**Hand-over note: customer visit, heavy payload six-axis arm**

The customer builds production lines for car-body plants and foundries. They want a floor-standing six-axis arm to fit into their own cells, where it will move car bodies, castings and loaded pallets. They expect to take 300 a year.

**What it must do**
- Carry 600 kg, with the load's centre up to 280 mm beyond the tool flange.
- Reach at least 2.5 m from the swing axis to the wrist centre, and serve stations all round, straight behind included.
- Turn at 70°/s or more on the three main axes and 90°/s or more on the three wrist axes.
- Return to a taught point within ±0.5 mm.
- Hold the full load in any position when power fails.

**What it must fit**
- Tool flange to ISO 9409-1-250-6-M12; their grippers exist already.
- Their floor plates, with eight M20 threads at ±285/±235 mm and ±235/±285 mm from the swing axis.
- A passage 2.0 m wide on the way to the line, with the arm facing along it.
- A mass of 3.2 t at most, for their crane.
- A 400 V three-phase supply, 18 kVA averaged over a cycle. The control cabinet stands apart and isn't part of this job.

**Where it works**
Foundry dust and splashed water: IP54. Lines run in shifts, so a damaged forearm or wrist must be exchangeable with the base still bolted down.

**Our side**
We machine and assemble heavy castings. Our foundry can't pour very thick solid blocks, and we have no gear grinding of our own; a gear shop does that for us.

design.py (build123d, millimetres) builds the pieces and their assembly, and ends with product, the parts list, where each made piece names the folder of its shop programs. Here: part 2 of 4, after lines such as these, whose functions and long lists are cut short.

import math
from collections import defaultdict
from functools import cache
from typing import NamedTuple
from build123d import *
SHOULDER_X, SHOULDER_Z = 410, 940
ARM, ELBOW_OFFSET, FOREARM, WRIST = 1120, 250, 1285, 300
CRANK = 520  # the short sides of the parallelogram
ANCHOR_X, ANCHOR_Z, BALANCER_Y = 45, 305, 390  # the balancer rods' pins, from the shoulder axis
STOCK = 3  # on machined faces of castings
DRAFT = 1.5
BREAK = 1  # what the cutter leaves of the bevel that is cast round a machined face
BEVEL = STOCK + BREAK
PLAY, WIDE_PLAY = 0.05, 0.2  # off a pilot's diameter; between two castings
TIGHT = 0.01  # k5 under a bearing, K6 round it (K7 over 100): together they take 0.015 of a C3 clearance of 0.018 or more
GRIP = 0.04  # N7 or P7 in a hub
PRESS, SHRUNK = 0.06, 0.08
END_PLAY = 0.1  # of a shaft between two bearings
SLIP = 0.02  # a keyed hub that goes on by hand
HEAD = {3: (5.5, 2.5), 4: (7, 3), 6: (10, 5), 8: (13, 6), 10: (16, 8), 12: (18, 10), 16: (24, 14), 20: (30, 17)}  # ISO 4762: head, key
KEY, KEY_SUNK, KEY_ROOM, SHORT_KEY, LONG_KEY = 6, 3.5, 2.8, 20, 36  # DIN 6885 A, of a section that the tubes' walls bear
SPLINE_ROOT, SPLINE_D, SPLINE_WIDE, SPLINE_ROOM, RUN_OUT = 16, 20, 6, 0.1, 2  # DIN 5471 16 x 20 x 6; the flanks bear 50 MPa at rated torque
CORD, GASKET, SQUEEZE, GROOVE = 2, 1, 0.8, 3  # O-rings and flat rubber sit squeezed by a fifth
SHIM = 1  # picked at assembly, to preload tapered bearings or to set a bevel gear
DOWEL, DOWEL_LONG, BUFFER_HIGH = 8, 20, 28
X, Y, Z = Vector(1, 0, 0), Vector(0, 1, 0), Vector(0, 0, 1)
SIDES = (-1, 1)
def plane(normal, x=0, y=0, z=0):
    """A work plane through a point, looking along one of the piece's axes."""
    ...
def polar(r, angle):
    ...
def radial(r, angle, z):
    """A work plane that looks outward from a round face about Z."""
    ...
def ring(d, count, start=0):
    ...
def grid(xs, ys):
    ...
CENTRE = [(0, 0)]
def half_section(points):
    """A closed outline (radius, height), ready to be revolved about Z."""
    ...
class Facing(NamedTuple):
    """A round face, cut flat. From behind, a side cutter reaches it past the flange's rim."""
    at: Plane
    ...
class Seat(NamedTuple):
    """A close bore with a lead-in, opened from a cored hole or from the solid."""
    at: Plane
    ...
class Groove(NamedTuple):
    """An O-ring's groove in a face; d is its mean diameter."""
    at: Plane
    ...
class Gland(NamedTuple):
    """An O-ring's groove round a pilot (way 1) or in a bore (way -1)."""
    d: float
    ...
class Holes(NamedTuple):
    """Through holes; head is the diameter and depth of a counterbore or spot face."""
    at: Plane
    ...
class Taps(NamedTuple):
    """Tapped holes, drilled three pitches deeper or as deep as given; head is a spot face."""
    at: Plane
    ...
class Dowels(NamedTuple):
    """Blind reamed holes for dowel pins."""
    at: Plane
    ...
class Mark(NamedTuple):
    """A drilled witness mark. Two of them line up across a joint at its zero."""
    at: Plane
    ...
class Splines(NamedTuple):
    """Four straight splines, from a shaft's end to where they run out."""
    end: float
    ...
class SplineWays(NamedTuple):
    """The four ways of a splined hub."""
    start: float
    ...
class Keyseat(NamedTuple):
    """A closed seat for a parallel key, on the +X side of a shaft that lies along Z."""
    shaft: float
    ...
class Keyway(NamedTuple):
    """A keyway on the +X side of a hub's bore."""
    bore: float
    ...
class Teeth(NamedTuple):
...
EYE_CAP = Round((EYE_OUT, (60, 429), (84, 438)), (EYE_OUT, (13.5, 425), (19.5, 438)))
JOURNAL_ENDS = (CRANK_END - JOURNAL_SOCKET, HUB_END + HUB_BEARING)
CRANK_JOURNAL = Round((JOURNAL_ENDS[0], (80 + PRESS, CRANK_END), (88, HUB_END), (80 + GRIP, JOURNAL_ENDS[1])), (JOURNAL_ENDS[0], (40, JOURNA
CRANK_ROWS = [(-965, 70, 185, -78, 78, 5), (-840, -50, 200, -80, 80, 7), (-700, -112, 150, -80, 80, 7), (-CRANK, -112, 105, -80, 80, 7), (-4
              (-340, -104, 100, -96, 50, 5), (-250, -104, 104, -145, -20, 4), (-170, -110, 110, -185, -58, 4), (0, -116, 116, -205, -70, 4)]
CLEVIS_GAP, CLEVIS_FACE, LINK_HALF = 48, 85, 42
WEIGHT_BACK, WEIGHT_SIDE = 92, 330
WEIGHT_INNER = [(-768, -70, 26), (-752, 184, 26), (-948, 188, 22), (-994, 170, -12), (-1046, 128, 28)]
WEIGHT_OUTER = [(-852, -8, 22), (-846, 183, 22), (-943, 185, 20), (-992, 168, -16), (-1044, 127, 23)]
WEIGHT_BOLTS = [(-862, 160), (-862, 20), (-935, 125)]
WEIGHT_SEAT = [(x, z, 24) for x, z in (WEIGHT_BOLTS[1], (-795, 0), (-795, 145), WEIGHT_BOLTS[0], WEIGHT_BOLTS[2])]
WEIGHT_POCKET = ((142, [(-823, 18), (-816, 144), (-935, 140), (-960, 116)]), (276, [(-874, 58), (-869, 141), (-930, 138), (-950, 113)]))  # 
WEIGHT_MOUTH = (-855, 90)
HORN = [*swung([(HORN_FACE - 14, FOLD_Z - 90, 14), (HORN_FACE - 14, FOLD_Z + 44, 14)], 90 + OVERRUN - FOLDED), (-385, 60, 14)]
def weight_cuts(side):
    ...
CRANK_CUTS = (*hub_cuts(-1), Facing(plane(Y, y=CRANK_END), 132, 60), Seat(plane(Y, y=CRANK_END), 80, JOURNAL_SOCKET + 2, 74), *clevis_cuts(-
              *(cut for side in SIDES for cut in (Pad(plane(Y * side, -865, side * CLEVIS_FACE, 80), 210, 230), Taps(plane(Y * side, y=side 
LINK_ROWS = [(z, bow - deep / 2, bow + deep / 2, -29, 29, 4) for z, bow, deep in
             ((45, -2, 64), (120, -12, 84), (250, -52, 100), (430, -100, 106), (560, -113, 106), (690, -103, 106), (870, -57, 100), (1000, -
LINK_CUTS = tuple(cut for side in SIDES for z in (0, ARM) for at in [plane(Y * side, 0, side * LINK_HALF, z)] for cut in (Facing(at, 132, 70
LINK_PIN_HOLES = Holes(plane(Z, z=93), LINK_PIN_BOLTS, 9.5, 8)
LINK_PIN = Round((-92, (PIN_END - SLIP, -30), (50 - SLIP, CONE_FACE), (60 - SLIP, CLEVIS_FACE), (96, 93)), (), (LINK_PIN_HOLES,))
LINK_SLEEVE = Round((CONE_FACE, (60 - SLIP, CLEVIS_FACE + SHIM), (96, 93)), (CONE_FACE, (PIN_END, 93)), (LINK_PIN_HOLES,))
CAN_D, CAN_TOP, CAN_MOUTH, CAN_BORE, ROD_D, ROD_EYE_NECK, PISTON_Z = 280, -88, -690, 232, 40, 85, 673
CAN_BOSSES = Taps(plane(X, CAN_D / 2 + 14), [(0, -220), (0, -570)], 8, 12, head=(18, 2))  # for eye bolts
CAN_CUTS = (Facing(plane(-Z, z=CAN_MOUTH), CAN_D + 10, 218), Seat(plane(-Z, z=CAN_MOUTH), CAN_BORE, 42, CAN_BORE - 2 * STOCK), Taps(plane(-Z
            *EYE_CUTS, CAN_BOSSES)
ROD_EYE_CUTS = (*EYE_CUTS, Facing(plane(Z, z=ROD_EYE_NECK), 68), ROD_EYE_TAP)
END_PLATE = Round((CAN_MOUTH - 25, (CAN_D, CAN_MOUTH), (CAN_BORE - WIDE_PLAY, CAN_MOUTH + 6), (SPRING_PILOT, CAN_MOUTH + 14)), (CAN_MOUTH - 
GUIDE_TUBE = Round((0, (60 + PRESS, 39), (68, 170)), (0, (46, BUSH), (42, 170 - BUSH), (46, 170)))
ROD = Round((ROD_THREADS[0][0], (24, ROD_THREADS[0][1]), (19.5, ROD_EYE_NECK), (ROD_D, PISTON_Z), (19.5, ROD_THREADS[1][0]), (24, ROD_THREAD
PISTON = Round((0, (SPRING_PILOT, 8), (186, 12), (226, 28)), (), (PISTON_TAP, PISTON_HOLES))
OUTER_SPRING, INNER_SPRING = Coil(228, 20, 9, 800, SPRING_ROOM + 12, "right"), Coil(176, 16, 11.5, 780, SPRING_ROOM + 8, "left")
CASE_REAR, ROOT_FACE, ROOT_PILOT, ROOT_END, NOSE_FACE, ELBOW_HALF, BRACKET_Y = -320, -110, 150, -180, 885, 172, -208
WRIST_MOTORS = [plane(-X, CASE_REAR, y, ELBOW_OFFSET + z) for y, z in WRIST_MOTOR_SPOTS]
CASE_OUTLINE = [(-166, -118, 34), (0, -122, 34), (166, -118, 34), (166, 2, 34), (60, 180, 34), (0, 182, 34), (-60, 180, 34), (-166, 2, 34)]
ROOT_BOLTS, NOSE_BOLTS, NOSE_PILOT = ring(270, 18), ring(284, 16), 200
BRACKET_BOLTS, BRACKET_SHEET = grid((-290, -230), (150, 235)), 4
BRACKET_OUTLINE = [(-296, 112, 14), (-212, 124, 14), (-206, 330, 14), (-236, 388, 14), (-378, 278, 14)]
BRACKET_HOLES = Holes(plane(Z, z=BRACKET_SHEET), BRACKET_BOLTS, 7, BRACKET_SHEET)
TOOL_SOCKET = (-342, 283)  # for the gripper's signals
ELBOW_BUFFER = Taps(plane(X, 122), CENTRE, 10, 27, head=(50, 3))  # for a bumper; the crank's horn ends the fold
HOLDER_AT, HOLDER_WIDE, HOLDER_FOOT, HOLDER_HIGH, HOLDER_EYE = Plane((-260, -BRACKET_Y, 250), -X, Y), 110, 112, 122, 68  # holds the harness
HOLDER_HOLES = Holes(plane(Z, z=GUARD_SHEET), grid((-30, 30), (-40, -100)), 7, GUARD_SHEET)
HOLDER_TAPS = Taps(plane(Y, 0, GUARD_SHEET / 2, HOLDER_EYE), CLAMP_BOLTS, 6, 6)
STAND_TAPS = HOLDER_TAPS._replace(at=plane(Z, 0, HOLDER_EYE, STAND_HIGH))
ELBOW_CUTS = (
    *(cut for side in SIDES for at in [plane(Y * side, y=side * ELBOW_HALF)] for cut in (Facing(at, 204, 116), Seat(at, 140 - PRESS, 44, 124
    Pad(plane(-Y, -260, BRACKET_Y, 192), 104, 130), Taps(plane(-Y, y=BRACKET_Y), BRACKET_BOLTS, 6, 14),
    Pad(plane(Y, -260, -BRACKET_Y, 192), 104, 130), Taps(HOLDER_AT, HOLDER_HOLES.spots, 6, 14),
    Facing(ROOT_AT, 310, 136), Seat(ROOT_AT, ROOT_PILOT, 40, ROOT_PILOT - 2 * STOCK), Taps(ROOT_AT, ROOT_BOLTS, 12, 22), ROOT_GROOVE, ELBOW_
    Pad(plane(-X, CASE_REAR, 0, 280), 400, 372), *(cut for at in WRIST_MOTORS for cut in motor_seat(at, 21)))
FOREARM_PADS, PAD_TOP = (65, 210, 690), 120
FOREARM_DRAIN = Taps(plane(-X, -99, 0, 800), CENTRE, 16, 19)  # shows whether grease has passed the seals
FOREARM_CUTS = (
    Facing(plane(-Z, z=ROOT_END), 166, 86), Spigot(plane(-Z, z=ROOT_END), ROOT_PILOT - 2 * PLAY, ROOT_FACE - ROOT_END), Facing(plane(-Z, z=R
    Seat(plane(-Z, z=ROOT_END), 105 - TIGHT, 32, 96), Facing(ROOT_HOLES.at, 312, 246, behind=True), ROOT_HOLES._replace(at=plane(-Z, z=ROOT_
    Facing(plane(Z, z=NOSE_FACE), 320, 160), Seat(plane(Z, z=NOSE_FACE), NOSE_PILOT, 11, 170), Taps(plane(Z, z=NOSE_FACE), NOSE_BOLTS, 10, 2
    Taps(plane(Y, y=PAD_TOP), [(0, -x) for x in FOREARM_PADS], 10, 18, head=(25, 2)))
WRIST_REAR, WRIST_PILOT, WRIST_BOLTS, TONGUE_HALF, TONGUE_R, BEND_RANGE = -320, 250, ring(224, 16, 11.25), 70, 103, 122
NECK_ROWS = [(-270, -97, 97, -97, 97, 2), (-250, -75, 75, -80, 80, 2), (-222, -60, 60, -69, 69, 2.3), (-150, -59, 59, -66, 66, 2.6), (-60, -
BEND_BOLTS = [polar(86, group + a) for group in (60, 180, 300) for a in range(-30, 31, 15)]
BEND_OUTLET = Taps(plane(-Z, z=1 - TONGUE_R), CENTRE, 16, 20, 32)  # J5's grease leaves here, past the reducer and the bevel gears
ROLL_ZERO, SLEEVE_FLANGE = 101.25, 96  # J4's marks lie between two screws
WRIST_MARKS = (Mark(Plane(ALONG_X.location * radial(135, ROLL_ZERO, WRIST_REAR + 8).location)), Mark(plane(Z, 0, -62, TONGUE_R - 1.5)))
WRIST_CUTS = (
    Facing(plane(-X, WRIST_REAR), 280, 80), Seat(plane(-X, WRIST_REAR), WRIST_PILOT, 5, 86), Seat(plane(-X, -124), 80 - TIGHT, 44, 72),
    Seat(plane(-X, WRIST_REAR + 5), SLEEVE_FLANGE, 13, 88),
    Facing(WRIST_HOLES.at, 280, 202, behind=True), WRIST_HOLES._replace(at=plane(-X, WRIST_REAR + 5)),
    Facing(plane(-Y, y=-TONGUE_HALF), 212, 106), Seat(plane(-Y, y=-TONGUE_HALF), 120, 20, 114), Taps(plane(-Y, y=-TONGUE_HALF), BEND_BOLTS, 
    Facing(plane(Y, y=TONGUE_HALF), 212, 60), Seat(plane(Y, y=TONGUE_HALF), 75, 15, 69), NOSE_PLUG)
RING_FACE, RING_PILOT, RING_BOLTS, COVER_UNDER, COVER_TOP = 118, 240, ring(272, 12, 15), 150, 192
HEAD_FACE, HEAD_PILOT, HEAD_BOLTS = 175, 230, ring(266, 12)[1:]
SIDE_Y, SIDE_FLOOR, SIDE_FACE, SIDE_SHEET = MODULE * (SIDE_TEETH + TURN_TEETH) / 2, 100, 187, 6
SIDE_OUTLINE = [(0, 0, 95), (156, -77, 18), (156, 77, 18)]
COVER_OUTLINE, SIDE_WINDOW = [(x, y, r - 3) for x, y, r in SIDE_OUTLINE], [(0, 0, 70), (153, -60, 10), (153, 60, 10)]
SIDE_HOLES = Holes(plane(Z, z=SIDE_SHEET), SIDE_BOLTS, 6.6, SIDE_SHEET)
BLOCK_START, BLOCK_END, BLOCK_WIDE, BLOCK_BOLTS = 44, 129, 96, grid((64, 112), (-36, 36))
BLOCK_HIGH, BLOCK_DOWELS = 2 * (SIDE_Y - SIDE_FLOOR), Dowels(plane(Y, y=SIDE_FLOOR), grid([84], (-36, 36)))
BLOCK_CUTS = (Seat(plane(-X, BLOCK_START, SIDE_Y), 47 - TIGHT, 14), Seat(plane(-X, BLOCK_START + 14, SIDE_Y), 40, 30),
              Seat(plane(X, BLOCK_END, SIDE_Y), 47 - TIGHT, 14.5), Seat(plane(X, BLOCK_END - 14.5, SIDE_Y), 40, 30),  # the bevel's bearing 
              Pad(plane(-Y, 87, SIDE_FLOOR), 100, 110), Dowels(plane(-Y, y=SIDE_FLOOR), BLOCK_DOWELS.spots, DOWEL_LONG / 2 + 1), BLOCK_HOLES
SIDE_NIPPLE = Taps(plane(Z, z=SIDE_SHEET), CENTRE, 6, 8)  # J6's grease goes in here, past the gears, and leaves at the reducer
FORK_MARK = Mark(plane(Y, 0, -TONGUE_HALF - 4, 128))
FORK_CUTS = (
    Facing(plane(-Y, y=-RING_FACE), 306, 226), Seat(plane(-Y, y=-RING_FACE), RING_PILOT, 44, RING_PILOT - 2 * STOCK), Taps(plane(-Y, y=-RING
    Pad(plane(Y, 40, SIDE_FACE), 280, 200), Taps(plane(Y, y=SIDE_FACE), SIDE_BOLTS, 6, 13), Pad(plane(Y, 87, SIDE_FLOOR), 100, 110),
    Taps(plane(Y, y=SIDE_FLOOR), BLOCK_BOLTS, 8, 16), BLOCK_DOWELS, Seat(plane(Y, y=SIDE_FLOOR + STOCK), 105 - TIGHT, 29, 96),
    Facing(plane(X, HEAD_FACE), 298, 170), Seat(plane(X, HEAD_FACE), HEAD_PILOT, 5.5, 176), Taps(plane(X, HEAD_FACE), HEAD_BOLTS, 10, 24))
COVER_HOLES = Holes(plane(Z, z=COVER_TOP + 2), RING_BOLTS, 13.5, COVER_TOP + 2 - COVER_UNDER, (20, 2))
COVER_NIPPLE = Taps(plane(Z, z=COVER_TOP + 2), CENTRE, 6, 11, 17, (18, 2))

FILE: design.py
COVER_CUTS = (Facing(plane(-Z, z=COVER_UNDER), 310, 220), Seat(plane(-Z, z=COVER_UNDER), RING_PILOT, 9, RING_PILOT - 2 * STOCK), COVER_HOLES, COVER_NIPPLE)
FLANGE_D, FLANGE_UNDER, FLANGE_PILOT, FLANGE_BOLTS = 335, 272, 210, ring(186, 12, 15)
FLANGE_HOLES = Holes(plane(Z, z=WRIST), FLANGE_BOLTS, 13.5, 24, (20, 13))
FLANGE_DOWEL, FLANGE_MARK = Dowels(plane(-Z, z=FLANGE_UNDER + 4), [(93, 0)]), Mark(plane(-Z, *polar(131, 105), FLANGE_UNDER))
FLANGE_CUTS = (  # ISO 9409-1-250-6-M12, with five more threads between: 250 circle, 160 H7 pilot, 12 H7 pin hole
    Facing(plane(-Z, z=FLANGE_UNDER), FLANGE_D + 8), Seat(plane(-Z, z=FLANGE_UNDER), FLANGE_PILOT, 4), Seat(plane(-Z, z=FLANGE_UNDER + 4), 100, 18), FLANGE_DOWEL,
    Facing(plane(Z, z=WRIST), FLANGE_D + 8), Seat(plane(Z, z=WRIST), 160, 8), FLANGE_HOLES,
    Taps(plane(Z, z=WRIST), ring(250, 12)[1:], 12, 33), Holes(plane(Z, z=WRIST), [(125, 0)], 12, 28))


# ---------------------------------------------------------------- gears and shafts
# The meshes run at up to 16 m/s in semi-fluid grease. After hardening a gear shop grinds the spur flanks to ISO 1328 grade 6 and laps the bevels in pairs; that step has no program here
def tip(teeth):
    return MODULE * (teeth + 2)


def motor_pinion(start, end, *journal):
    """Keyed on a motor's shaft and drawn onto its end by a screw; heights run from the motor's face."""
    hub = MOTOR_NOSE + 1
    nose = [(56, 80)] if end < 80 else []
    sunk = [(15, end)] if end > 80 else []
    return Round((hub, *(journal or [(56, start)]), (tip(PINION_TEETH), end), *nose), (hub, (MOTOR_SHAFT + SLIP, MOTOR_REACH), (9, 80), *sunk),
                 (Keyway(MOTOR_SHAFT, hub, MOTOR_REACH - 6, 10, 3.3), Teeth(MODULE, PINION_TEETH, start, end)))


def end_taps(start, end):
    return Taps(plane(-Z, z=start), CENTRE, 8, 21), Taps(plane(Z, z=end), CENTRE, 8, 21)


SWING_PINION = motor_pinion(149, 181, (56, PINION_SEAT[0]), (60 + TIGHT, PINION_SEAT[1]), (70, 149))
ROLL_PINION, BEND_PINION, TURN_PINION = motor_pinion(83, 105), motor_pinion(57, 80), motor_pinion(31, 53)
SWING_GEAR_HOLES = Holes(plane(Z, z=330), ring(166, 8), 9, 30, (15, 9))
SWING_GEAR = Round((300, (tip(SWING_TEETH), 330)), (300, (140, 330)), (SWING_GEAR_HOLES, Teeth(MODULE, SWING_TEETH, 300, 330)))
ROLL_D, BEND_D, TURN_D = 60, 38, SPLINE_D  # three shafts, one inside the other
WAVE_SPRING = 3  # as fitted; 5 free
ROLL_GEAR = Round((-236, (tip(WRIST_TEETH), -216), (84, ROOT_END), (75 + TIGHT, -148)), (-236, (80 - TIGHT, -220), (70, -218), (52, -215), (ROLL_D - GRIP, -148)),
                  (Keyway(ROLL_D, -218, -148), Teeth(MODULE, WRIST_TEETH, -236, -216)))
BEND_GEAR = Round((-262, (tip(WRIST_TEETH), -242), (57, -236), (50 + TIGHT, -220)), (-262, (47 + SLIP, -248 + WAVE_SPRING), (BEND_D - 2 * TIGHT, -220)),
                  (Keyway(BEND_D, -248 + WAVE_SPRING, -220), Teeth(MODULE, WRIST_TEETH, -262, -242)))
TURN_GEAR = Round((-288, (tip(WRIST_TEETH), -268), (28, -262)), (-288, (SPLINE_ROOT, -262)), (SplineWays(-288, -262), Teeth(MODULE, WRIST_TEETH, -288, -268)))
LARGE_MITRE, SMALL_MITRE, MITRE_BACK = MitreTeeth(5, 20, 39), MitreTeeth(4, 16, 25), 44
HOLLOW_BEVEL = Round((*LARGE_MITRE.blank(), (57, 80), (50 + TIGHT, 112)), (39, (47 - TIGHT, 58), (33, 61), (BEND_D - GRIP, 112)), (Keyway(BEND_D, 58, 112), LARGE_MITRE))
BEND_BEVEL = Round((*LARGE_MITRE.blank(), (44, 64 - SHIM)), (39, (SPLINE_ROOT, 64 - SHIM)), (SplineWays(39, 64 - SHIM), LARGE_MITRE))
TURN_BEVEL = Round((*SMALL_MITRE.blank(), (32, MITRE_BACK - SHIM)), (25, (SPLINE_ROOT, MITRE_BACK - SHIM)), (SplineWays(25, MITRE_BACK - SHIM), SMALL_MITRE))
SIDE_PINION = Round((BLOCK_END, (29, 143), (tip(SIDE_TEETH), 161)), (BLOCK_END, (SPLINE_ROOT, 151), (30, 161)), (SplineWays(BLOCK_END, 151), Teeth(MODULE, SIDE_TEETH, 143, 161)))
HEAD_GEAR = Round((143, (tip(TURN_TEETH), 161), (44, 168)), (143, (SPLINE_ROOT, 168)), (SplineWays(143, 168), Teeth(MODULE, TURN_TEETH, 143, 161)))
SHORT = 0.5  # a shouldered shaft ends so far inside its hub, and the washer draws the hub home
ROLL_SHAFT = Round((-215, (ROLL_D, 940)), (-215, (44, 940)), (Keyseat(ROLL_D, -180, LONG_KEY), Keyseat(ROLL_D, 915, LONG_KEY)))
BEND_SHAFT = Round((-244, (BEND_D, FOREARM - 61)), (-244, (26, FOREARM - 61)), (Keyseat(BEND_D, -231, SHORT_KEY), Keyseat(BEND_D, FOREARM - 87, LONG_KEY)))
# Needle bearings in the bend shaft's honed bore carry the turn shaft at its thirds, and a bearing in the wrist's neck steadies the bend shaft:
# together they whirl above 4,000 rpm, and run at 2,200.
NEEDLES, STEADY = (236, 728), 294
# The turn shaft's washers seat on its own ends, so that its screws load no bearing; a wave spring behind the rear bearing takes up the lengths.
TURN_ENDS, CROSS_ENDS, SIDE_ENDS = (-288, FOREARM - 25), (25 + SHORT, SIDE_Y - 25 - SHORT), (25 + SHORT, 151 - SHORT)
MITRE_RUN_OUT = MITRE_BACK - SHIM + RUN_OUT
TURN_SHAFT = Round((TURN_ENDS[0], (TURN_D, TURN_ENDS[1])), (), (*end_taps(*TURN_ENDS), Splines(TURN_ENDS[0], -262 + RUN_OUT), Splines(TURN_ENDS[1], FOREARM - MITRE_RUN_OUT)))
CROSS_SHAFT = Round((CROSS_ENDS[0], (TURN_D, 58), (26, 74), (TURN_D, CROSS_ENDS[1])), (),
                    (*end_taps(*CROSS_ENDS), Splines(CROSS_ENDS[0], MITRE_RUN_OUT), Splines(CROSS_ENDS[1], SIDE_Y - MITRE_RUN_OUT)))
SIDE_SHAFT = Round((SIDE_ENDS[0], (TURN_D, 58), (26, BLOCK_END - 14), (TURN_D, SIDE_ENDS[1])), (),
                   (*end_taps(*SIDE_ENDS), Splines(SIDE_ENDS[0], MITRE_RUN_OUT), Splines(SIDE_ENDS[1], BLOCK_END - RUN_OUT)))
CROSS_SLEEVE = Round((MITRE_BACK, (64, 56), (75 + PRESS, TONGUE_HALF), (85, 81), (75 + TIGHT, 94)), (MITRE_BACK, (47 - TIGHT, 58), (41, 74 - END_PLAY), (47 - TIGHT, 94)))
STEADY_BUSH = Round((0, (50, 12), (55, 18)), (0, (BEND_D - GRIP, 18)))  # pressed onto the shaft it swells by 0.02, and that holds its bearing
SLEEVE_END = -WRIST_REAR - 5 - END_PLAY  # its shim is picked to leave it just under the face that seats on the roll reducer
BEARING_SLEEVE = Round((112 + SHIM, (80 - WIDE_PLAY, 304), (SLEEVE_FLANGE + GRIP, SLEEVE_END)), (112 + SHIM, (70, STEADY - 4), (72 + GRIP, SLEEVE_END)))  # the steady bearing floats in it, also once its flange is pressed in


# ---------------------------------------------------------------- cycloidal reducers
class Reducer(NamedTuple):
    name: str
    ratio: int
    kilos: tuple  # case, carrier, input
    case: Round
    carrier: Round
    drive: Round
    planets: tuple = ()  # three spur gears: circle, diameter, from, to, first angle

    def seals(self, part):
        return [cut for cut in getattr(self, part).cuts if isinstance(cut, (Gland, Groove))]


SWING_CASE_HOLES = Holes(plane(Z, z=268), SWING_BOLTS, 17.5, 68, (26, 33))
SWING_OUTLET = Taps(radial(290, 90, 215), CENTRE, 6, 12, 56, (12, 1))
SWING_REDUCER = Reducer(
    "hollow cycloidal reducer 580, 78:1, 7000 N m, with main bearings and lip seal", 78, (56, 92, 7),
    Round((130, (SWING_PILOT - PLAY, BASE_TOP), (580, 268)), (130, (430, 268)), (SWING_CASE_HOLES, Gland(SWING_PILOT, 185), SWING_OUTLET, Mark(radial(290, -90, 258)))),
    Round((130, (TABLE_PILOT - PLAY, 150), (470, 250), (TABLE_PILOT - PLAY, TABLE_SEAT)), (130, (110, TABLE_SEAT)),
          (Taps(plane(Z, z=TABLE_SEAT), TABLE_HOLES.spots, 16, 30), Groove(plane(Z, z=TABLE_SEAT), 332), Gland(110, 145, -1))),
    Round((152, (150, 180), (170, 260), (150, 284), (190, 300), (140 - PLAY, 308)), (152, (120, 308)), (Taps(plane(Z, z=300), SWING_GEAR_HOLES.spots, 8, 16),)))
SHOULDER_CASE_HOLES = Holes(plane(Z, z=300), HUB_BOLTS, 13.5, 65, (20, 15))
SHAFT_END = CHEEK_FACE + PLATE_BOSS - MOTOR_REACH
SHOULDER_REDUCER = Reducer(
    "cycloidal reducer 440, 250:1, 12000 N m, with main bearings, lip seal, end cover and input gear", 250, (29, 84, 3),
    Round((208, (56, 220.5), (370, 223), (HUB_PILOT - PLAY, HUB_FACE), (440, 300), (CASE_ROOM - 8, 325)), (), (SHOULDER_CASE_HOLES, Gland(HUB_PILOT, 229), Mark(radial(220, 0, 252)))),
    Round((223, (CARRIER_D - PLAY, 238), (376, 292), (368, 317), (CARRIER_D - PLAY, CARRIER_FACE)), (), (Taps(plane(Z, z=CARRIER_FACE), CARRIER_BOLTS, 16, 28), Gland(CARRIER_D, 334))),
    Round((211, (25, 300), (44, SHAFT_END - 15), (56, SHAFT_END + 49)), (SHAFT_END, (MOTOR_SHAFT, SHAFT_END + 49)), (Keyway(MOTOR_SHAFT, SHAFT_END + 6, SHAFT_END + 49, 10, 3.3),)),
    (150, 105, 320, 336, 60))
ROLL_CASE_HOLES = Holes(plane(Z, z=963), NOSE_BOLTS, 11, 78, (17, 45))
ROLL_INLET, ROLL_OUTLET = (Taps(radial(153, ROLL_ZERO + a, 910), CENTRE, 6, 12, 24, (12, 1)) for a in (-45, -180))
ROLL_FACE = FOREARM + WRIST_REAR + 5
ROLL_REDUCER = Reducer(
    "hollow cycloidal reducer 306, 131:1, 3900 N m, with main bearings and lip seal", 131, (14, 22, 2),
    Round((NOSE_FACE - 10, (NOSE_PILOT - PLAY, NOSE_FACE), (306, 963)), (NOSE_FACE - 10, (84 + 2 * PLAY, 963)),
          (ROLL_CASE_HOLES, Gland(NOSE_PILOT, NOSE_FACE - 5), ROLL_INLET, ROLL_OUTLET, Mark(radial(153, ROLL_ZERO, 956)))),
    Round((895, (WRIST_PILOT - PLAY, 903), (260, 955), (WRIST_PILOT - PLAY, ROLL_FACE)), (895, (56, ROLL_FACE)),
          (Taps(plane(Z, z=ROLL_FACE), WRIST_BOLTS, 12, 24), Groove(plane(Z, z=ROLL_FACE), 120))),
    Round((NOSE_FACE - 10, (84, 881), (100, 890), (84, 950)), (NOSE_FACE - 10, (ROLL_D + SLIP, 940.3), (52, 950)), (Keyway(ROLL_D, NOSE_FACE - 10, 940),)))
BEND_CARRIER_HOLES = Holes(plane(Z, z=160), BEND_BOLTS, 13.5, 160 - TONGUE_HALF, (20, 38))
BEND_CAP = 178.5
BEND_REDUCER = Reducer(
    "cycloidal reducer 300, 131:1, 3900 N m, with main bearings, lip seal and gear cover", 131, (10, 22, 1),
    Round((78, (RING_PILOT - PLAY, RING_FACE), (300, COVER_UNDER), (RING_PILOT - PLAY, COVER_UNDER + 8), (218, BEND_CAP)), (COVER_UNDER, (208, BEND_CAP - 2)),
          (Holes(plane(Z, z=COVER_UNDER), RING_BOLTS, 13.5, 32), Holes(plane(Z, z=BEND_CAP), BEND_BOLTS, 21, 2), Gland(RING_PILOT, 108), Gland(RING_PILOT, COVER_UNDER + 4))),
    Round((65, (120 - PLAY, TONGUE_HALF), (204, 86), (222, 142), (204, 160)), (), (BEND_CARRIER_HOLES, Groove(plane(-Z, z=TONGUE_HALF), 140))),
    Round((39 + SHORT, (TURN_D, 64), (30, 80), (44, 140), (30, 174), (16, BEND_CAP)), (), (end_taps(39 + SHORT, 0)[0], Splines(39 + SHORT, 64 - SHIM))),
    (100, 69, 162, 174, 0))
TURN_CASE_HOLES = Holes(plane(Z, z=220), HEAD_BOLTS, 11, 45, (17, 11))
TURN_OUTLET = Taps(radial(123, -75, 244), CENTRE, 6, 8, 9, (12, 1))
TURN_REDUCER = Reducer(
    "cycloidal reducer 290, 46:1, 2200 N m, with main bearings and lip seal", 46, (14, 20.5, 0.5),
    Round((HEAD_FACE - 5, (HEAD_PILOT - PLAY, HEAD_FACE), (290, 220), (246, 266)), (HEAD_FACE - 5, (30 + 2 * PLAY, 266)),
          (TURN_CASE_HOLES, Gland(HEAD_PILOT, HEAD_FACE - 2.5), TURN_OUTLET, Mark(radial(123, 105, 260)))),
    Round((196, (FLANGE_PILOT - PLAY, 204), (228, 256), (FLANGE_PILOT - PLAY, FLANGE_UNDER + 4)), (),
          (Taps(plane(Z, z=FLANGE_UNDER + 4), FLANGE_BOLTS, 12, 33), Dowels(plane(Z, z=FLANGE_UNDER + 4), FLANGE_DOWEL.spots, DOWEL_LONG / 2 + 1))),
    Round((143 + SHORT, (TURN_D, 168), (30, 176), (44, 190), (30, 240)), (), (end_taps(143 + SHORT, 0)[0], Splines(143 + SHORT, 168))))
REDUCERS = {"Swing": SWING_REDUCER, "Shoulder": SHOULDER_REDUCER, "Roll": ROLL_REDUCER, "Bend": BEND_REDUCER, "Turn": TURN_REDUCER}

BEARINGS = {"6204": (20, 47, 14), "6010": (50, 80, 16), "61910": (50, 72, 12), "61915": (75, 105, 16), "6212": (60, 110, 22), "BS2-2216": (80, 140, HUB_BEARING),
            "NNF5010": (50, 80, EYE_BEARING), "30210": (50, 90, 21.75), "30216": (80, 140, 28.25)}


# ================================================================ castings
@cache
def base_skin():
    with BuildPart() as skin:
        add(bevelled(barrel([(319, BASE_PARTING), (315, 174, 8), (306, 177), (304, BASE_TOP + STOCK)]), Z))
        blend(skin, slab(oblong(-150, 150, -323, 323, 22), (BASE_PARTING, 160), 8), 14)
        blend(skin, slab(oblong(0, 332, -150, 150, 22), (BASE_PARTING, 164), 8), 14)
        blend(skin, slab(oblong(BASE_REAR + 2, -150, -200, 200, 16), (BASE_PARTING, 193), 8), 4)  # connector box
        add(slab(oblong(240, 345, -45, 45, 16), (BASE_PARTING, 195), 6))  # locating lug
        blend(skin, slab(oblong(-BASE_HALF, BASE_HALF, -BASE_HALF, BASE_HALF, 50), (BASE_PARTING, BASE_FOOT), 5), 10)
        add([boss(128, BASE_PARTING, -STOCK, plane(Z, x, y)) for x, y in grid((-257, 257), (-257, 257))])
        add(bevelled(slab(oblong(SWITCH_X - 23, SWITCH_X + 23, -110, 90, 8), (180, BASE_TOP + STOCK)), Z))
        add(bevelled(slab(oblong(-424, -290, -106, 106, 16), (180, BASE_TOP + STOCK)), Z))  # carries the swing stop
        add(bevelled(slab(oblong(-184, 184, -81, 81, 10), (-20, STOCK), at=PANEL_AT), -X))
    return skin.part


@cache
def base_core():
    with BuildPart() as core:
        add(slab(oblong(BASE_REAR + 26, -220, -176, 176, 16), (24, 100, 170), 8))
        add(plug(2 * BOX_WALL, 0, BASE_TOP), mode=Mode.SUBTRACT)
        add(plug(HARNESS_BORE, -330, -270, plane(X, z=BOX_PORT)))
        add(barrel([(294, -10), (294, BASE_DECK, 40), (SWING_PILOT / 2 - STOCK, BASE_DECK), (SWING_PILOT / 2 - STOCK, BASE_TOP + 10)]))  # the deck feeds the bosses through its haunch
        add(slab(PANEL_WINDOW, (-40, 10), at=PANEL_AT, draft=0))
    return core.part


def make_base():
    return machined(base_skin(), base_core(), BASE_CUTS)


@cache
def turret_skin():
    lug = (SHOULDER_X + ANCHOR_X, SHOULDER_Z + ANCHOR_Z)
    with BuildPart() as skin:
        add(slab(CHEEK_OUTLINE, (-CHEEK_OUT, 0, CHEEK_OUT), 26, SIDE, 1))
        with BuildSketch(Plane.XY.offset(TABLE_TOP - 10)):  # the neck under the cheeks
            Circle(310)
            with Locations((104, 0)):
                Rectangle(500, 700, align=(Align.MAX, Align.CENTER), mode=Mode.SUBTRACT)
        extrude(amount=70)
        blend(skin, slab([(lug[0] - 75, lug[1] - 60, 20), (lug[0] + 60, lug[1] - 75, 20), (*lug, 60)], (-CHEEK_OUT + 2, 0, CHEEK_OUT - 2), 5, SIDE, 1), 14)
        add(slab(TROUGH_OUTLINE, (-CHEEK_IN, CHEEK_IN), at=SIDE, draft=0), mode=Mode.SUBTRACT)
        add(slab([(150, 445, 25), (285, 448, 28), (385, 580, 25), (150, 715, 25)], (-LEG_IN, 0, LEG_IN), 12, SIDE, 0.5), mode=Mode.SUBTRACT)  # thins the legs
        add(barrel([(250, TABLE_TOP - 15), (256, 430)]), mode=Mode.SUBTRACT)
        add(bevelled(barrel([(324, TABLE_UNDER - STOCK), (324, 300, 5), (316, 306), (315, TABLE_TOP, 4)]), -Z))
        add(barrel([(171, TABLE_TOP - 5), (169, DOME_TOP - 5, 16), (82, DOME_TOP - 4), (75, DOME_TOP + STOCK)]))
        add(slab(oblong(-135, 112, -296, -95, 42), (TABLE_TOP - 8, 432), 12, draft=1))  # the swing motor's pedestal
        blend(skin, slab(MOTOR_OUTLINE, (-60, STOCK), at=SWING_MOTOR, draft=0), 10)
        add([bevelled(boss(d, -20, STOCK, at), at.z_dir) for d, seats in ((528, CHEEKS), (94, ANCHORS)) for at in seats])
        blend(skin, boss(58, TABLE_TOP - 5 - CRANK_BUFFER.at.origin.Z, 0, CRANK_BUFFER.at), 6)
        for side in SIDES:
            for pad in FORK_PADS:
                blend(skin, slab(oblong(*pad, 10), (side * (CHEEK_OUT - 5), side * FORK_PAD_FACE), 3, SIDE), 4)
            add(plug(CABLE_PORT_D, side * 250, side * 340, plane(Y, CABLE_PORT[0], 0, CABLE_PORT[1])), mode=Mode.SUBTRACT)
    return skin.part


@cache
def turret_core():
    pilot, seat = TABLE_PILOT / 2 - STOCK, TABLE_SEAT - STOCK
    high, low = 4 - PINION_SEAT[0], -1 - PINION_SEAT[1]
    with BuildPart() as core:
        add(barrel([(pilot, TABLE_UNDER - 10), (pilot, seat), (153, seat), (153, 344, 6), (52, 344), (52, DOME_TOP + 10)]))
        add(barrel([(74, -188, 10), (74, low, 4), (52, low), (52, high), (74, high, 4), (74, -72, 10),
                    (62, -60), (62, -39), (MOTOR_PILOT / 2 - STOCK, -39), (MOTOR_PILOT / 2 - STOCK, 10)], SWING_MOTOR))
        add([plug(CHEEK_BORE - 2 * STOCK, -75, 10, at) for at in CHEEKS])
    return core.part


def make_turret():
    return machined(turret_skin(), turret_core(), TURRET_CUTS + TURRET_MARKS)


@cache
def shoulder_plate_skin():
    rim = [(263 - BEVEL, -STOCK), (263, BREAK), (262, 23 - BEVEL), (262 - BEVEL, 23)]
    with BuildPart() as skin:
        add(barrel([(171, 12), (172, 0), (195, 0), (196, -18), (226, -18), (227, -STOCK), *rim, (222, 23), (220, 19), (200, 19, 8), (182, 56, 8)]))
        blend(skin, slab([(x, y, r + 3) for x, y, r in MOTOR_OUTLINE], (50, PLATE_BOSS + STOCK), draft=1), 6)
    return skin.part


@cache
def shoulder_plate_core():
    return barrel([(70, 0), (70, PLATE_BOSS - 60, 10), (MOTOR_PILOT / 2 - STOCK, PLATE_BOSS - 44), (MOTOR_PILOT / 2 - STOCK, PLATE_BOSS + 10)])


def make_shoulder_plate():
    return machined(shoulder_plate_skin(), shoulder_plate_core(), PLATE_CUTS)


def hub_disc(r):
    """The end of a barrel of radius r, spread into the flange that a shoulder reducer is bolted to."""
    return [(r, 186, 20), (HUB_R, 196, 5), (HUB_R, HUB_FACE + STOCK)]


def hub_room(r):
    return [(r, 218), (HUB_PILOT / 2 - STOCK, 220), (HUB_PILOT / 2 - STOCK, HUB_FACE + 10)]


@cache
def lower_arm_skin():
    crotch = [(0, ARM, 135), (215, ARM - 10, 60), (215, ARM + 200, 60), (-200, ARM + 200, 60), (-200, ARM - 90, 60)]
    with BuildPart() as skin:
        add(lofted(ARM_ROWS, "zyx", count=28))
        add([bevelled(boss(168, -40, STOCK, at), at.z_dir) for at in ARM_EARS])
        add(slab(crotch, (-FORK_GAP, FORK_GAP), at=SIDE, draft=0), mode=Mode.SUBTRACT)
        add(slab(ARM_RAMP, (-RAMP_HALF, RAMP_HALF), at=SIDE, draft=0), mode=Mode.SUBTRACT)
        with Locations(FOLD_HOLLOW):
            Sphere(FOLD_HOLLOW_R, mode=Mode.SUBTRACT)
        blend(skin, barrel([(88, HUB_END - STOCK), (90, HUB_END + 2), (150, HUB_END + 7, 10), *hub_disc(150)], ALONG_Y), 14)
        for lug in (REAR_LUG, FRONT_LUG):
            blend(skin, slab(lug, (-STOP_Y - LUG_HALF, -STOP_Y, LUG_HALF - STOP_Y), 5, SIDE, 1), 8)
        add([bevelled(slab(oblong(*[way * (CLAMP_SQUARE / 2 + 4) for way in SIDES * 2], 12), (-50, STOCK), at=at), -X) for at in PORT_SEATS])
        add(bevelled(slab(oblong(-29, 29, -54, 54, 20), (-45, STOCK), at=FOLD_BUFFERS.at), -X))
    return skin.part


@cache
def lower_arm_core():
    rows = [(60, -10, 180, -95, 105), (150, -28, 190, -112, 156), (270, -120, 190, -96, 184), *ARM_ROWS[3:7]]
    shoulder = HUB_END + HUB_BEARING + 10
    with BuildPart() as core:
        add(room([(z, back, front, y0 + 2, y1 - 2) for z, y0, y1, back, front, *_ in rows], Plane.XY, ARM_WALL, 52))
        add(slab([(-40, 900, 18), (132, 900, 18), (118, 978, 16), (-46, 946, 16)], (-200, 0, 200), 10, SIDE, 0.5))
        add(slab([(x, z, r + ARM_WALL) for x, z, r in ARM_RAMP], (-RAMP_HALF - ARM_WALL, RAMP_HALF + ARM_WALL), at=SIDE, draft=0), mode=Mode.SUBTRACT)
        with Locations(FOLD_HOLLOW):
            Sphere(FOLD_HOLLOW_R + ARM_WALL, mode=Mode.SUBTRACT)
        add(barrel([(61, HUB_END - 10), (61, shoulder), (78, shoulder, 6), (92, -2, 10), (128, -2, 12), *hub_room(128)], ALONG_Y))
        add([plug(PORT_D, -85, 12, at) for at in PORT_SEATS])
        add([slab(pocket, (-STOP_Y - 26, -STOP_Y, 26 - STOP_Y), 8, SIDE, 1) for pocket in (LUG_POCKET, REAR_POCKET)])
        add(slab(ROOT_POCKET, (-186, -100, -10), 14, SIDE, 0.5))
        add([boss(40, 0, -44, STRETCH_BUFFER.at), slab(oblong(-20, 20, -45, 45, 16), (0, -40), at=FOLD_BUFFERS.at)], mode=Mode.SUBTRACT)
        add([plug(94, -85, 10, at) for at in ARM_EARS])
    return core.part


def make_lower_arm():
    return machined(lower_arm_skin(), lower_arm_core(), ARM_CUTS)

@cache
def crank_skin():
    with BuildPart() as skin:
        add(lofted(CRANK_ROWS, "XZY"))
        blend(skin, barrel([(60, -CRANK_END - STOCK), (62, -CRANK_END + 3), (130, -CRANK_END + 10, 10), *hub_disc(130)], plane(-Y)), 14)
        for side in SIDES:
            add(boss(106, 60, CLEVIS_FACE + STOCK, plane(Y * side, -CRANK)))
            add(slab(WEIGHT_SEAT, (side * 55, side * (CLEVIS_FACE + STOCK)), at=SIDE))
        add(slab([(-385, 20, 16), (-240, 135, 20), (-400, 150, 16)], (-95, 4 - CLEVIS_GAP), at=SIDE), mode=Mode.SUBTRACT)  # ends the slot's left cheek
        add(slab(HORN, (-FOLD_Y - 25, -FOLD_Y, 25 - FOLD_Y), 4, SIDE, 1))
    return skin.part


@cache
def crank_core():
    rows = [(-470, -95, 95, -64, 64), (-420, -98, 95, -66, 62), *CRANK_ROWS[5:8], (-60, -90, 90, -190, -80)]
    slot = [(-CRANK, 0, 78), (-240, 140, 20), (-240, 240, 20), (-990, 240, 20), (-990, 130, 20), (-830, 20, 20), (-700, -50, 26)]
    with BuildPart() as core:
        add(room([(x, y0, y1, z0, z1) for x, z0, z1, y0, y1, *_ in rows], ALONG_X, 23, 30))
        add(slab(slot, (-CLEVIS_GAP, CLEVIS_GAP), at=SIDE, draft=0))
        for (x, z), r in (*((spot, 13) for spot in WEIGHT_BOLTS), ((-CRANK, 0), 33)):  # the bores break out in cast countersinks
            add([barrel([(r, -1), (r - 6, 5)], plane(Y * side, x, side * CLEVIS_GAP, z)) for side in SIDES])
        add(barrel([(37, -CRANK_END - 10), (37, -JOURNAL_ENDS[0]), (60, -JOURNAL_ENDS[0], 6), (62, 90, 10), (106, 90, 10), *hub_room(106)], plane(-Y)))
    return core.part


def make_crank():
    return machined(crank_skin(), crank_core(), CRANK_CUTS)


@cache
def weight_skin(side):
    with BuildPart() as skin:
        loft([Face(SIDE.offset(y) * belt(outline)) for y, outline in ((WEIGHT_BACK, WEIGHT_INNER), (WEIGHT_SIDE, WEIGHT_OUTER))], ruled=True)
        fillet(skin.faces().sort_by(Axis.Y)[0].edges(), 8)
        add(slab(WEIGHT_SEAT, (WEIGHT_BACK, CLEVIS_FACE - STOCK), at=SIDE, draft=5))
        if side > 0:
            mirror(about=Plane.XZ, mode=Mode.REPLACE)
    return skin.part


@cache
def weight_core(side):
    with BuildPart() as core:
        loft([Face(SIDE.offset(-side * y) * belt([(x, z, 15) for x, z in corners])) for y, corners in WEIGHT_POCKET], ruled=True)
        add(plug(70, 70, 150, plane(Y * side, WEIGHT_MOUTH[0], 0, WEIGHT_MOUTH[1])))
        add([plug(44, 100, WEIGHT_SIDE, plane(Y * side, x, 0, z)) for x, z in WEIGHT_BOLTS[:2]], mode=Mode.SUBTRACT)
    return core.part


def make_right_counterweight():
    return machined(weight_skin(-1), weight_core(-1), weight_cuts(-1))


def make_left_counterweight():
    return machined(weight_skin(1), weight_core(1), weight_cuts(1))


def eye(r, half, at):
    """A round eye, drafted both ways from its middle."""
    end = r - half * math.tan(math.radians(DRAFT))
    return barrel([(end, -half), (r, 0), (end, half)], at)


@cache
def link_skin():
    with BuildPart() as skin:
        add(lofted(LINK_ROWS, "zxy"))
        for z in (0, ARM):
            blend(skin, eye(63, LINK_HALF + STOCK, plane(Y, z=z)), 10)
    return skin.part


@cache
def link_core():
    return Compound([plug(78, -55, 55, plane(Y, z=z)) for z in (0, ARM)])


def make_link():
    return machined(link_skin(), link_core(), LINK_CUTS)


@cache
def balancer_can_skin():
    with BuildPart() as skin:
        add(bevelled(barrel([(CAN_D / 2, CAN_MOUTH - STOCK), (CAN_D / 2, CAN_TOP, 10), (30, CAN_TOP + 14)]), -Z))
        add(slab([(-52, CAN_TOP - 5, 16), (52, CAN_TOP - 5, 16), (0, 0, 60)], (-EYE_HALF + 2, 0, EYE_HALF - 2), 4, SIDE))
        add(boss(102, 20, EYE_HALF + STOCK, ALONG_Y))
        for _, z in CAN_BOSSES.spots:
            blend(skin, barrel([(16, -6), (12, 14, 3)], plane(X, CAN_D / 2, 0, z)), 4)
    return skin.part


@cache
def balancer_can_core():
    mouth, wall = CAN_BORE / 2 - STOCK, CAN_D / 2 - 10
    inside = barrel([(mouth, CAN_MOUTH - 10), (mouth, CAN_MOUTH + 32), (wall, CAN_MOUTH + 70, 20), (wall, CAN_TOP - 18, 8), (30, CAN_TOP - 12)])
    lug = slab(oblong(-46, 46, CAN_TOP - 30, -62, 14), (-18, 0, 18), 8, SIDE)
    return Compound([inside + lug, plug(70, -50, 50, ALONG_Y)])


def make_balancer_can():
    return machined(balancer_can_skin(), balancer_can_core(), CAN_CUTS)


@cache
def rod_eye_skin():
    with BuildPart() as skin:
        add(barrel([(53, -EYE_HALF, 3), (54, 0), (53, EYE_HALF + STOCK)], ALONG_Y))
        add(barrel([(34, 20), (29, ROD_EYE_NECK + STOCK)]))
    return skin.part


@cache
def rod_eye_core():
    return plug(70, -50, 50, ALONG_Y)


def make_rod_eye():
    return machined(rod_eye_skin(), rod_eye_core(), ROD_EYE_CUTS)


@cache
def elbow_housing_skin():
    axis, end = plane(X, z=ELBOW_OFFSET), ELBOW_HALF + STOCK
    with BuildPart() as skin:
        add(slab(CASE_OUTLINE, (CASE_REAR + 3, -190), 26, axis, 0))  # gear case
        add([slab(MOTOR_OUTLINE, (-10, STOCK), at=at, draft=0) for at in WRIST_MOTORS])
        blend(skin, bevelled(barrel([(146, -200), (138, -165, 20), (140, ROOT_FACE - 40, 4), (152, ROOT_FACE - 36, 4), (152, ROOT_FACE + STOCK)], axis), X), 10)
        add(slab([(0, 0, 74), (-95, 100, -26), (-165, 170, 30), (-275, 150, 30), (-270, -20, 40)], (-140, 0, 140), 16, SIDE))
        blend(skin, slab([(-CRANK, 0, 76), (-200, 2, 70)], (-CLEVIS_FACE + 4, 0, CLEVIS_FACE - 4), 10, SIDE), 14)  # the lever that the link pulls
        blend(skin, barrel([(96, -end), (98, -112, 10), (78, -85, 10), (79, 0), (78, 85, 10), (98, 112, 10), (96, end)], ALONG_Y), 10)
        add([boss(106, 60, CLEVIS_FACE + STOCK, plane(Y * side, -CRANK)) for side in SIDES])
        for side in SIDES:
            blend(skin, slab(oblong(-304, -216, 136, 249, 10), (side * 190, side * (STOCK - BRACKET_Y)), at=SIDE), 8)
        blend(skin, boss(58, -59, 0, ELBOW_BUFFER.at), 8)
    return skin.part


@cache
def elbow_housing_core():
    axis = plane(X, z=ELBOW_OFFSET)
    with BuildPart() as core:
        add(plug(170, CASE_REAR + 20, -206, axis))
        for at in WRIST_MOTORS:
            add(barrel([(64, -114, 5), (64, -20, 4), (MOTOR_PILOT / 2 - STOCK, -20), (MOTOR_PILOT / 2 - STOCK, 10)], at))
        add(slab([(y, z, r - 20) for y, z, r in CASE_OUTLINE], (CASE_REAR + 42, -208), 10, axis, 0))
        add(barrel([(112, -220), (112, -148, 16), (ROOT_PILOT / 2 - STOCK, -148), (ROOT_PILOT / 2 - STOCK, ROOT_FACE + 10)], axis))
        add(slab([(-94, -118, 20), (94, -118, 20), (94, -88, 20), (66, -32, 20), (-66, -32, 20), (-94, -88, 20)], (-230, -148), 12, axis, 0))  # empties the corners between the neck and the lever's roof
        add(barrel([(62, -185), (62, -110), (42, -85), (42, 85), (62, 110), (62, 185)], ALONG_Y))
        add(slab(oblong(-76, 0, -37, 37, 16), (-108, 0, 108), 12, SIDE, 0.5))  # hollows the block behind the hub
        add(slab([(-620, -90, 10), (-250, -90, 10), (-250, 30, 16), (-430, 62, -16), (-470, 90, 10), (-620, 90, 10)],
                 (-CLEVIS_GAP, CLEVIS_GAP), at=SIDE, draft=0))
        add(slab([(-262, -90, 18), (-125, -90, 18), (-125, 25, 18), (-165, 66, 18), (-262, 66, 18)], (-116, 0, 116), 10, SIDE, 0.5))
    return core.part


def make_elbow_housing():
    return machined(elbow_housing_skin(), elbow_housing_core(), ELBOW_CUTS)


@cache
def forearm_skin():
    pilot, back, front = ROOT_PILOT / 2 + STOCK, ROOT_FACE - STOCK, ROOT_FACE + 22 + STOCK
    with BuildPart() as skin:
        rim = [(152 - BEVEL, back), (152, back + BEVEL), (152, front - BEVEL), (152 - BEVEL, front)]
        add(bevelled(barrel([(pilot, ROOT_END - STOCK), (pilot, back), *rim, (123.5, front), (104, -50, 60), (107, 350, 2000), (99, 825, 40),
                             (125, NOSE_FACE - 34, 20), (155, NOSE_FACE - 30, 4), (155, NOSE_FACE + STOCK)]), Z))
        for x in FOREARM_PADS:  # for the gripper's hoses
            blend(skin, boss(34, 94, PAD_TOP, plane(Y, z=x), 15), 8)
    return skin.part


@cache
def forearm_core():
    return barrel([(48, ROOT_END - 10), (48, -105, 20), (90, -45, 30), (94, 350), (85, 830), (85, NOSE_FACE + 10)])


def make_forearm():
    return machined(forearm_skin(), forearm_core(), (*FOREARM_CUTS, FOREARM_DRAIN))


@cache
def wrist_body_skin():
    with BuildPart() as skin:
        add(lofted(NECK_ROWS, "xzy", count=12))
        add(bevelled(eye(TONGUE_R, TONGUE_HALF + STOCK, ALONG_Y), Y))
        blend(skin, bevelled(plug(270, WRIST_REAR - STOCK, WRIST_REAR + 55 + STOCK, ALONG_X), X, -X), 8)
    return skin.part


@cache
def wrist_body_core():
    with BuildPart() as core:
        add(barrel([(57, -80), (57, -52), (74, -34, 10), (74, 36, 10), (62, 56), (34.5, 56), (34.5, 80)], ALONG_Y))
        add(barrel([(44, WRIST_REAR - 10), (44, -124), (36, -124), (36, -40)], ALONG_X))
    return core.part


def make_wrist_body():
    return machined(wrist_body_skin(), wrist_body_core(), (*WRIST_CUTS, BEND_OUTLET, *WRIST_MARKS))


@cache
def wrist_fork_skin():
    """Its throat clears the wrist body's neck at both ends of the bend."""
    neck = Vector(*polar(63 - 20, 90 - BEND_RANGE)) + Vector(*polar(260, 180 - BEND_RANGE))
    corner = Vector(*polar(63 + 12, 90 - BEND_RANGE)) + Vector(*polar(95, 180 - BEND_RANGE))
    throat = [(neck.X, -neck.Y, 20), (corner.X, -corner.Y, -12), (0, 0, TONGUE_R + 5), (corner.X, corner.Y, -12), (neck.X, neck.Y, 20), (-200, 200, 20), (-200, -200, 20)]
    with BuildPart() as skin:
        add(bevelled(barrel([(118, 30), (144, 110, 60), (145, HEAD_FACE + STOCK)], ALONG_X), X))
        add(plug(310, RING_FACE + STOCK, 160, plane(-Y)), mode=Mode.SUBTRACT)
        add(slab([(0, 0, 151), (140, -104, 30), (140, 104, 30)], (50, RING_FACE - 2), 6, SIDE))
        add(boss(296, 100, RING_FACE + STOCK, plane(-Y)))
        add(bevelled(slab(SIDE_OUTLINE, (50, SIDE_FACE + STOCK), at=ALONG_Y, draft=1), Y))
        add(slab(throat, (-TONGUE_HALF - 4, TONGUE_HALF + 5), at=SIDE, draft=0), mode=Mode.SUBTRACT)
    return skin.part


@cache
def wrist_fork_core():
    with BuildPart() as core:
        add(slab(SIDE_WINDOW, (SIDE_FLOOR + STOCK, SIDE_FACE + 10), at=ALONG_Y, draft=0))
        add(plug(96, 60, 120, ALONG_Y))
        add(barrel([(20, 128), (22, 141), (90, 141), (90, HEAD_FACE + 10)], ALONG_X))
        add(plug(112, 140, 162.5, plane(X, y=SIDE_Y)))
        add(plug(RING_PILOT - 2 * STOCK, 72, RING_FACE + 10, plane(-Y)))
    return core.part


def make_wrist_fork():
    return machined(wrist_fork_skin(), wrist_fork_core(), (*FORK_CUTS, FORK_MARK))


@cache
def round_cover_skin():
    return bevelled(barrel([(151, COVER_UNDER - STOCK), (150, COVER_TOP + 2, 2)]), -Z)


@cache
def round_cover_core():
    return barrel([(118, COVER_UNDER - 5), (116, BEND_CAP + 4, 8)])


def make_round_cover():
    return machined(round_cover_skin(), round_cover_core(), COVER_CUTS)


@cache
def tool_flange_skin():
    return bevelled(boss(FLANGE_D, FLANGE_UNDER - STOCK, WRIST + STOCK, draft=1), Z, -Z)


def make_tool_flange():
    return machined(tool_flange_skin(), None, (*FLANGE_CUTS, FLANGE_MARK))


# ================================================================ milled and sheet pieces
def make_bearing_block():
    with BuildPart() as block:
        with BuildSketch(plane(X, BLOCK_START, SIDE_Y)):
            Rectangle(BLOCK_HIGH, BLOCK_WIDE)
        extrude(amount=BLOCK_END - BLOCK_START)
        for feature in BLOCK_CUTS:
            feature.cut()
    return block.part


def make_stop_block():
    with BuildPart() as block:
        with BuildSketch():
            Rectangle(STOP_THICK, STOP_WIDE)
        extrude(amount=STOP_HIGH)
        for feature in (STOP_HOLES, *STOP_BUFFERS):
            feature.cut()
    return block.part


def make_striker():
    with BuildPart() as striker:
        with BuildSketch(plane(X, STRIKER_IN, 0, TABLE_UNDER)):
            Rectangle(STRIKER_WIDE, STRIKER_BAR, align=(Align.CENTER, Align.MAX))
            Rectangle(STRIKER_TOOTH, STRIKER_HIGH, align=(Align.CENTER, Align.MAX))
        extrude(amount=STRIKER_OUT - STRIKER_IN)
        STRIKER_HOLES.cut()
    return striker.part


def make_swing_stop():
    with BuildPart() as lever:
        with BuildSketch():
            add(Face(belt([(0, 0, LEVER_HUB), (LEVER_LONG, 0, LEVER_NOSE)])))
            Circle(POST_D / 2 + WIDE_PLAY, mode=Mode.SUBTRACT)
        extrude(amount=LEVER_THICK)
    return lever.part


def flange_shim(bore, d, holes):
    """It lies under a pin's flange, centred on the shank."""
    with BuildPart() as shim:
        with BuildSketch():
            Circle(d / 2)
            Circle(bore / 2 + 0.5, mode=Mode.SUBTRACT)
            with Locations(*holes.spots):
                Circle(holes.d / 2, mode=Mode.SUBTRACT)
        extrude(amount=SHIM)
    return shim.part


def make_trunnion_shim():
    return flange_shim(100, 164, TRUNNION_HOLES)


def make_link_shim():
    return flange_shim(60, 96, LINK_PIN_HOLES)


def make_connector_panel():
    with BuildPart() as panel:
        with BuildSketch():
            add(Face(belt(PANEL_OUTLINE)))
            for _, size, at in PLUGS:
                with Locations(Pos(0, 0, -PANEL_SHEET) * at):
                    RectangleRounded(size - 18, 35, 3, mode=Mode.SUBTRACT)
            with Locations(CELL_SPOT):
                Circle(8, mode=Mode.SUBTRACT)
        extrude(amount=PANEL_SHEET)
        for feature in (PANEL_HOLES, EARTH_HOLE, *PANEL_TAPS):
            feature.cut()
    return panel.part


def cranked(wide, foot, high, roof, *cuts):
    """A strip bent twice: foot, upright and roof."""
    half = GUARD_SHEET / 2
    with BuildPart() as strip:
        with BuildSketch(Plane.YZ):
            with BuildLine():
                FilletPolyline((-foot, half), (0, half), (0, high - half), (roof, high - half), radius=GUARD_BEND + half)
            trace(line_width=GUARD_SHEET)
        extrude(amount=wide / 2, both=True)
        for feature in cuts:
            feature.cut()
    return strip.part


def make_switch_guard():
    return cranked(GUARD_WIDE, GUARD_FOOT, GUARD_HIGH, GUARD_ROOF, GUARD_HOLES)


def make_harness_stand():
    return cranked(STAND_WIDE, STAND_FOOT, STAND_HIGH, STAND_ROOF, STAND_HOLES, Holes(STAND_TAPS.at, CENTRE, PORT_D, GUARD_SHEET), STAND_TAPS)


def make_swing_dog():
    with BuildPart() as dog:
        notch = [(STRIKER_OUT - 4, -side * (STRIKER_WIDE / 2 - 4), -8) for side in SIDES]
        extrude(Face(belt([(*DOG_BOLTS[0], 12), (408, -22, 12), (408, 22, 12), (*DOG_BOLTS[1], 12), *notch])), DOG_SHEET, Z)
        DOG_HOLES.cut()
    return dog.part


def make_cable_bracket():
    with BuildPart() as bracket:
        extrude(Face(belt(BRACKET_OUTLINE)), BRACKET_SHEET, Z)
        BRACKET_HOLES.cut()
        Holes(BRACKET_HOLES.at, [TOOL_SOCKET], 20.5, BRACKET_SHEET).cut()
    return bracket.part


def make_harness_holder():
    half = GUARD_SHEET / 2
    with BuildPart() as holder:
        with BuildSketch(Plane.YZ):
            with BuildLine():
                FilletPolyline((-HOLDER_FOOT, half), (0, half), (0, HOLDER_HIGH), radius=GUARD_BEND + half)
            trace(line_width=GUARD_SHEET)
        extrude(amount=HOLDER_WIDE / 2, both=True)
        for feature in (HOLDER_HOLES, Holes(HOLDER_TAPS.at, CENTRE, PORT_D, GUARD_SHEET), HOLDER_TAPS):
            feature.cut()
    return holder.part


def gasket(outline, window, holes):
    with BuildPart() as part:
        extrude(Face(belt(outline), [belt(window)]), GASKET, Z)
        holes.cut()
    return part.part


def make_panel_gasket():
    return gasket(PANEL_OUTLINE, PANEL_WINDOW, PANEL_HOLES)


def make_cover_gasket():
    return gasket(COVER_OUTLINE, SIDE_WINDOW, SIDE_HOLES)


def make_long_cover():
    with BuildPart() as cover:
        extrude(Face(belt(COVER_OUTLINE)), SIDE_SHEET, Z)
        for feature in (SIDE_HOLES, SIDE_NIPPLE):
            feature.cut()
    return cover.part


def make_backup_board():
    with BuildPart() as board:
        with BuildSketch():
            Rectangle(BOARD_WIDE, BOARD_HIGH)
        extrude(amount=BOARD_THICK)
        BOARD_HOLES.cut()
    return board.part


# ================================================================ turned, sawn and coiled pieces
def sawn(piece):
    """Ground bar or precision tube, cut to length."""
    with BuildPart() as part:
        with BuildSketch(Plane.XY.offset(piece.outside[0])):
            Circle(piece.outside[1][0] / 2)
            if piece.inside:
                Circle(piece.inside[1][0] / 2, mode=Mode.SUBTRACT)
        extrude(amount=piece.outside[1][1] - piece.outside[0])
        for feature in piece.cuts:
            feature.cut()
    return part.part


def sleeve(bore, d, length):
    return sawn(Round((0, (d, length)), (0, (bore, length))))


def coiled(spring):
    return sleeve(spring.outer - 2 * spring.wire, spring.outer, spring.fitted)


def make_cable_tube():
    return turned(CABLE_TUBE)


def make_trunnion():
    return turned(TRUNNION)


def make_anchor_pin():
    return turned(ANCHOR_PIN)


def make_eye_cap():
    return turned(EYE_CAP)


def make_crank_journal():
    return turned(CRANK_JOURNAL)


def make_link_pin():
    return turned(LINK_PIN)


def make_link_sleeve():
    return turned(LINK_SLEEVE)


def make_anchor_cap():
    return turned(ANCHOR_CAP)


def make_stop_post():
    return turned(STOP_POST)


def make_end_plate():
    return turned(END_PLATE)


def make_guide_tube():
    return turned(GUIDE_TUBE)


def make_balancer_rod():
    return turned(ROD)


def make_piston():
    return turned(PISTON)


def make_swing_pinion():
    return turned(SWING_PINION)


def make_roll_pinion():
    return turned(ROLL_PINION)


def make_bend_pinion():
    return turned(BEND_PINION)


def make_turn_pinion():
    return turned(TURN_PINION)


def make_swing_gear():
    return turned(SWING_GEAR)


def make_roll_gear():
    return turned(ROLL_GEAR)


def make_bend_gear():
    return turned(BEND_GEAR)


def make_turn_gear():
    return turned(TURN_GEAR)


def make_hollow_bevel_gear():
    return turned(HOLLOW_BEVEL)


def make_bend_bevel_gear():
    return turned(BEND_BEVEL)


def make_turn_bevel_gear():
    return turned(TURN_BEVEL)


def make_side_pinion():
    return turned(SIDE_PINION)


def make_head_gear():
    return turned(HEAD_GEAR)


def make_cross_shaft():
    return turned(CROSS_SHAFT)


def make_side_shaft():
    return turned(SIDE_SHAFT)


def make_cross_sleeve():
    return turned(CROSS_SLEEVE)


def make_roll_shaft():
    return sawn(ROLL_SHAFT)


def make_bend_shaft():
    return sawn(BEND_SHAFT)


def make_turn_shaft():
    return sawn(TURN_SHAFT)


def make_bearing_sleeve():
    return turned(BEARING_SLEEVE)


def make_steady_bush():
    return turned(STEADY_BUSH)


def make_outer_spring():
    return coiled(OUTER_SPRING)


def make_inner_spring():
    return coiled(INNER_SPRING)


# ================================================================ bought parts
def make_screw(m, length):
    head, key = HEAD[m]
    with BuildPart() as part:
        revolve(spun((-length, (m, 0), (head, m)), lead=0), Axis.Z)
        chamfer([part.edges().sort_by(Axis.Z)[k] for k in (0, -1)], m / 16)
        with BuildSketch(Plane.XY.offset(m)):
            RegularPolygon(key / 2, 6, major_radius=False)
        extrude(amount=-0.55 * m, mode=Mode.SUBTRACT)
    return part.part


def make_key(length):
    with BuildPart() as key:
        with BuildSketch():
            SlotOverall(length, KEY)
        extrude(amount=KEY)
    return key.part

def make_bearing_ring(size, inner):
    bore, d, wide = BEARINGS[size]
    mean, thick, gap = (bore + d) / 4, (d - bore) / 2, 0 if inner else 0.02
    with BuildPart() as bearing_ring:
        with BuildSketch(Plane.XZ):
            if size.startswith("3"):  # tapered rollers
                low, high = mean + 0.1 * thick + gap, mean + 0.34 * thick + gap
                cone = [(bore / 2, 2), (low, 2), (high, 0.8 * wide), (mean, 0.86 * wide), (mean, wide), (bore / 2, wide)]
                cup = [(low, 0), (d / 2, 0), (d / 2, 0.8 * wide), (high, 0.8 * wide), (low, 2)]
                Polygon(*(cone if inner else cup), align=None)
            else:
                with Locations((mean + (-0.35 if inner else 0.35) * thick, wide / 2)):
                    Rectangle(0.3 * thick, wide)
                with Locations((mean, wide / 2)):
                    if size.startswith(("N", "B")):  # two rows of rollers
                        Rectangle(0.6 * thick + 2 * gap, 0.8 * wide + 2 * gap, mode=Mode.ADD if inner else Mode.SUBTRACT)
                    else:
                        RegularPolygon(0.3 * thick + gap, 8, major_radius=False, rotation=22.5, mode=Mode.ADD if inner else Mode.SUBTRACT)
        revolve(axis=Axis.Z)
    return bearing_ring.part


def make_needle_bearing():
    """A drawn cup stands over size until its bore squeezes it."""
    return sleeve(TURN_D + PLAY, 26 + GRIP, 16)


def make_dowel_pin():
    return turned(Round((0, (DOWEL + TIGHT, DOWEL_LONG))))


def make_diamond_pin():
    """Its head is relieved along X, so that it locates across X only."""
    with BuildPart() as pin:
        add(turned(Round((0, (DOWEL + TIGHT, DOWEL_LONG / 2), (DOWEL - SLIP, DOWEL_LONG)))))
        with BuildSketch(Plane.XY.offset(DOWEL_LONG / 2)) as relief:
            Circle(DOWEL)
            Polygon((3, 0), (0, 5), (-3, 0), (0, -5), mode=Mode.SUBTRACT)
        extrude(relief.sketch, DOWEL_LONG / 2, mode=Mode.SUBTRACT)
    return pin.part


def make_lip_seal(shaft, d, wide):
    r = shaft / 2
    with BuildPart() as seal:
        revolve(half_section([(r, 1), (r + 2, 1), (r + 4, wide - 2), (d / 2 - 2, wide - 2), (d / 2 - 2, 0), (d / 2, 0), (d / 2, wide), (r + 2, wide), (r, 3)]), Axis.Z)
    return seal.part
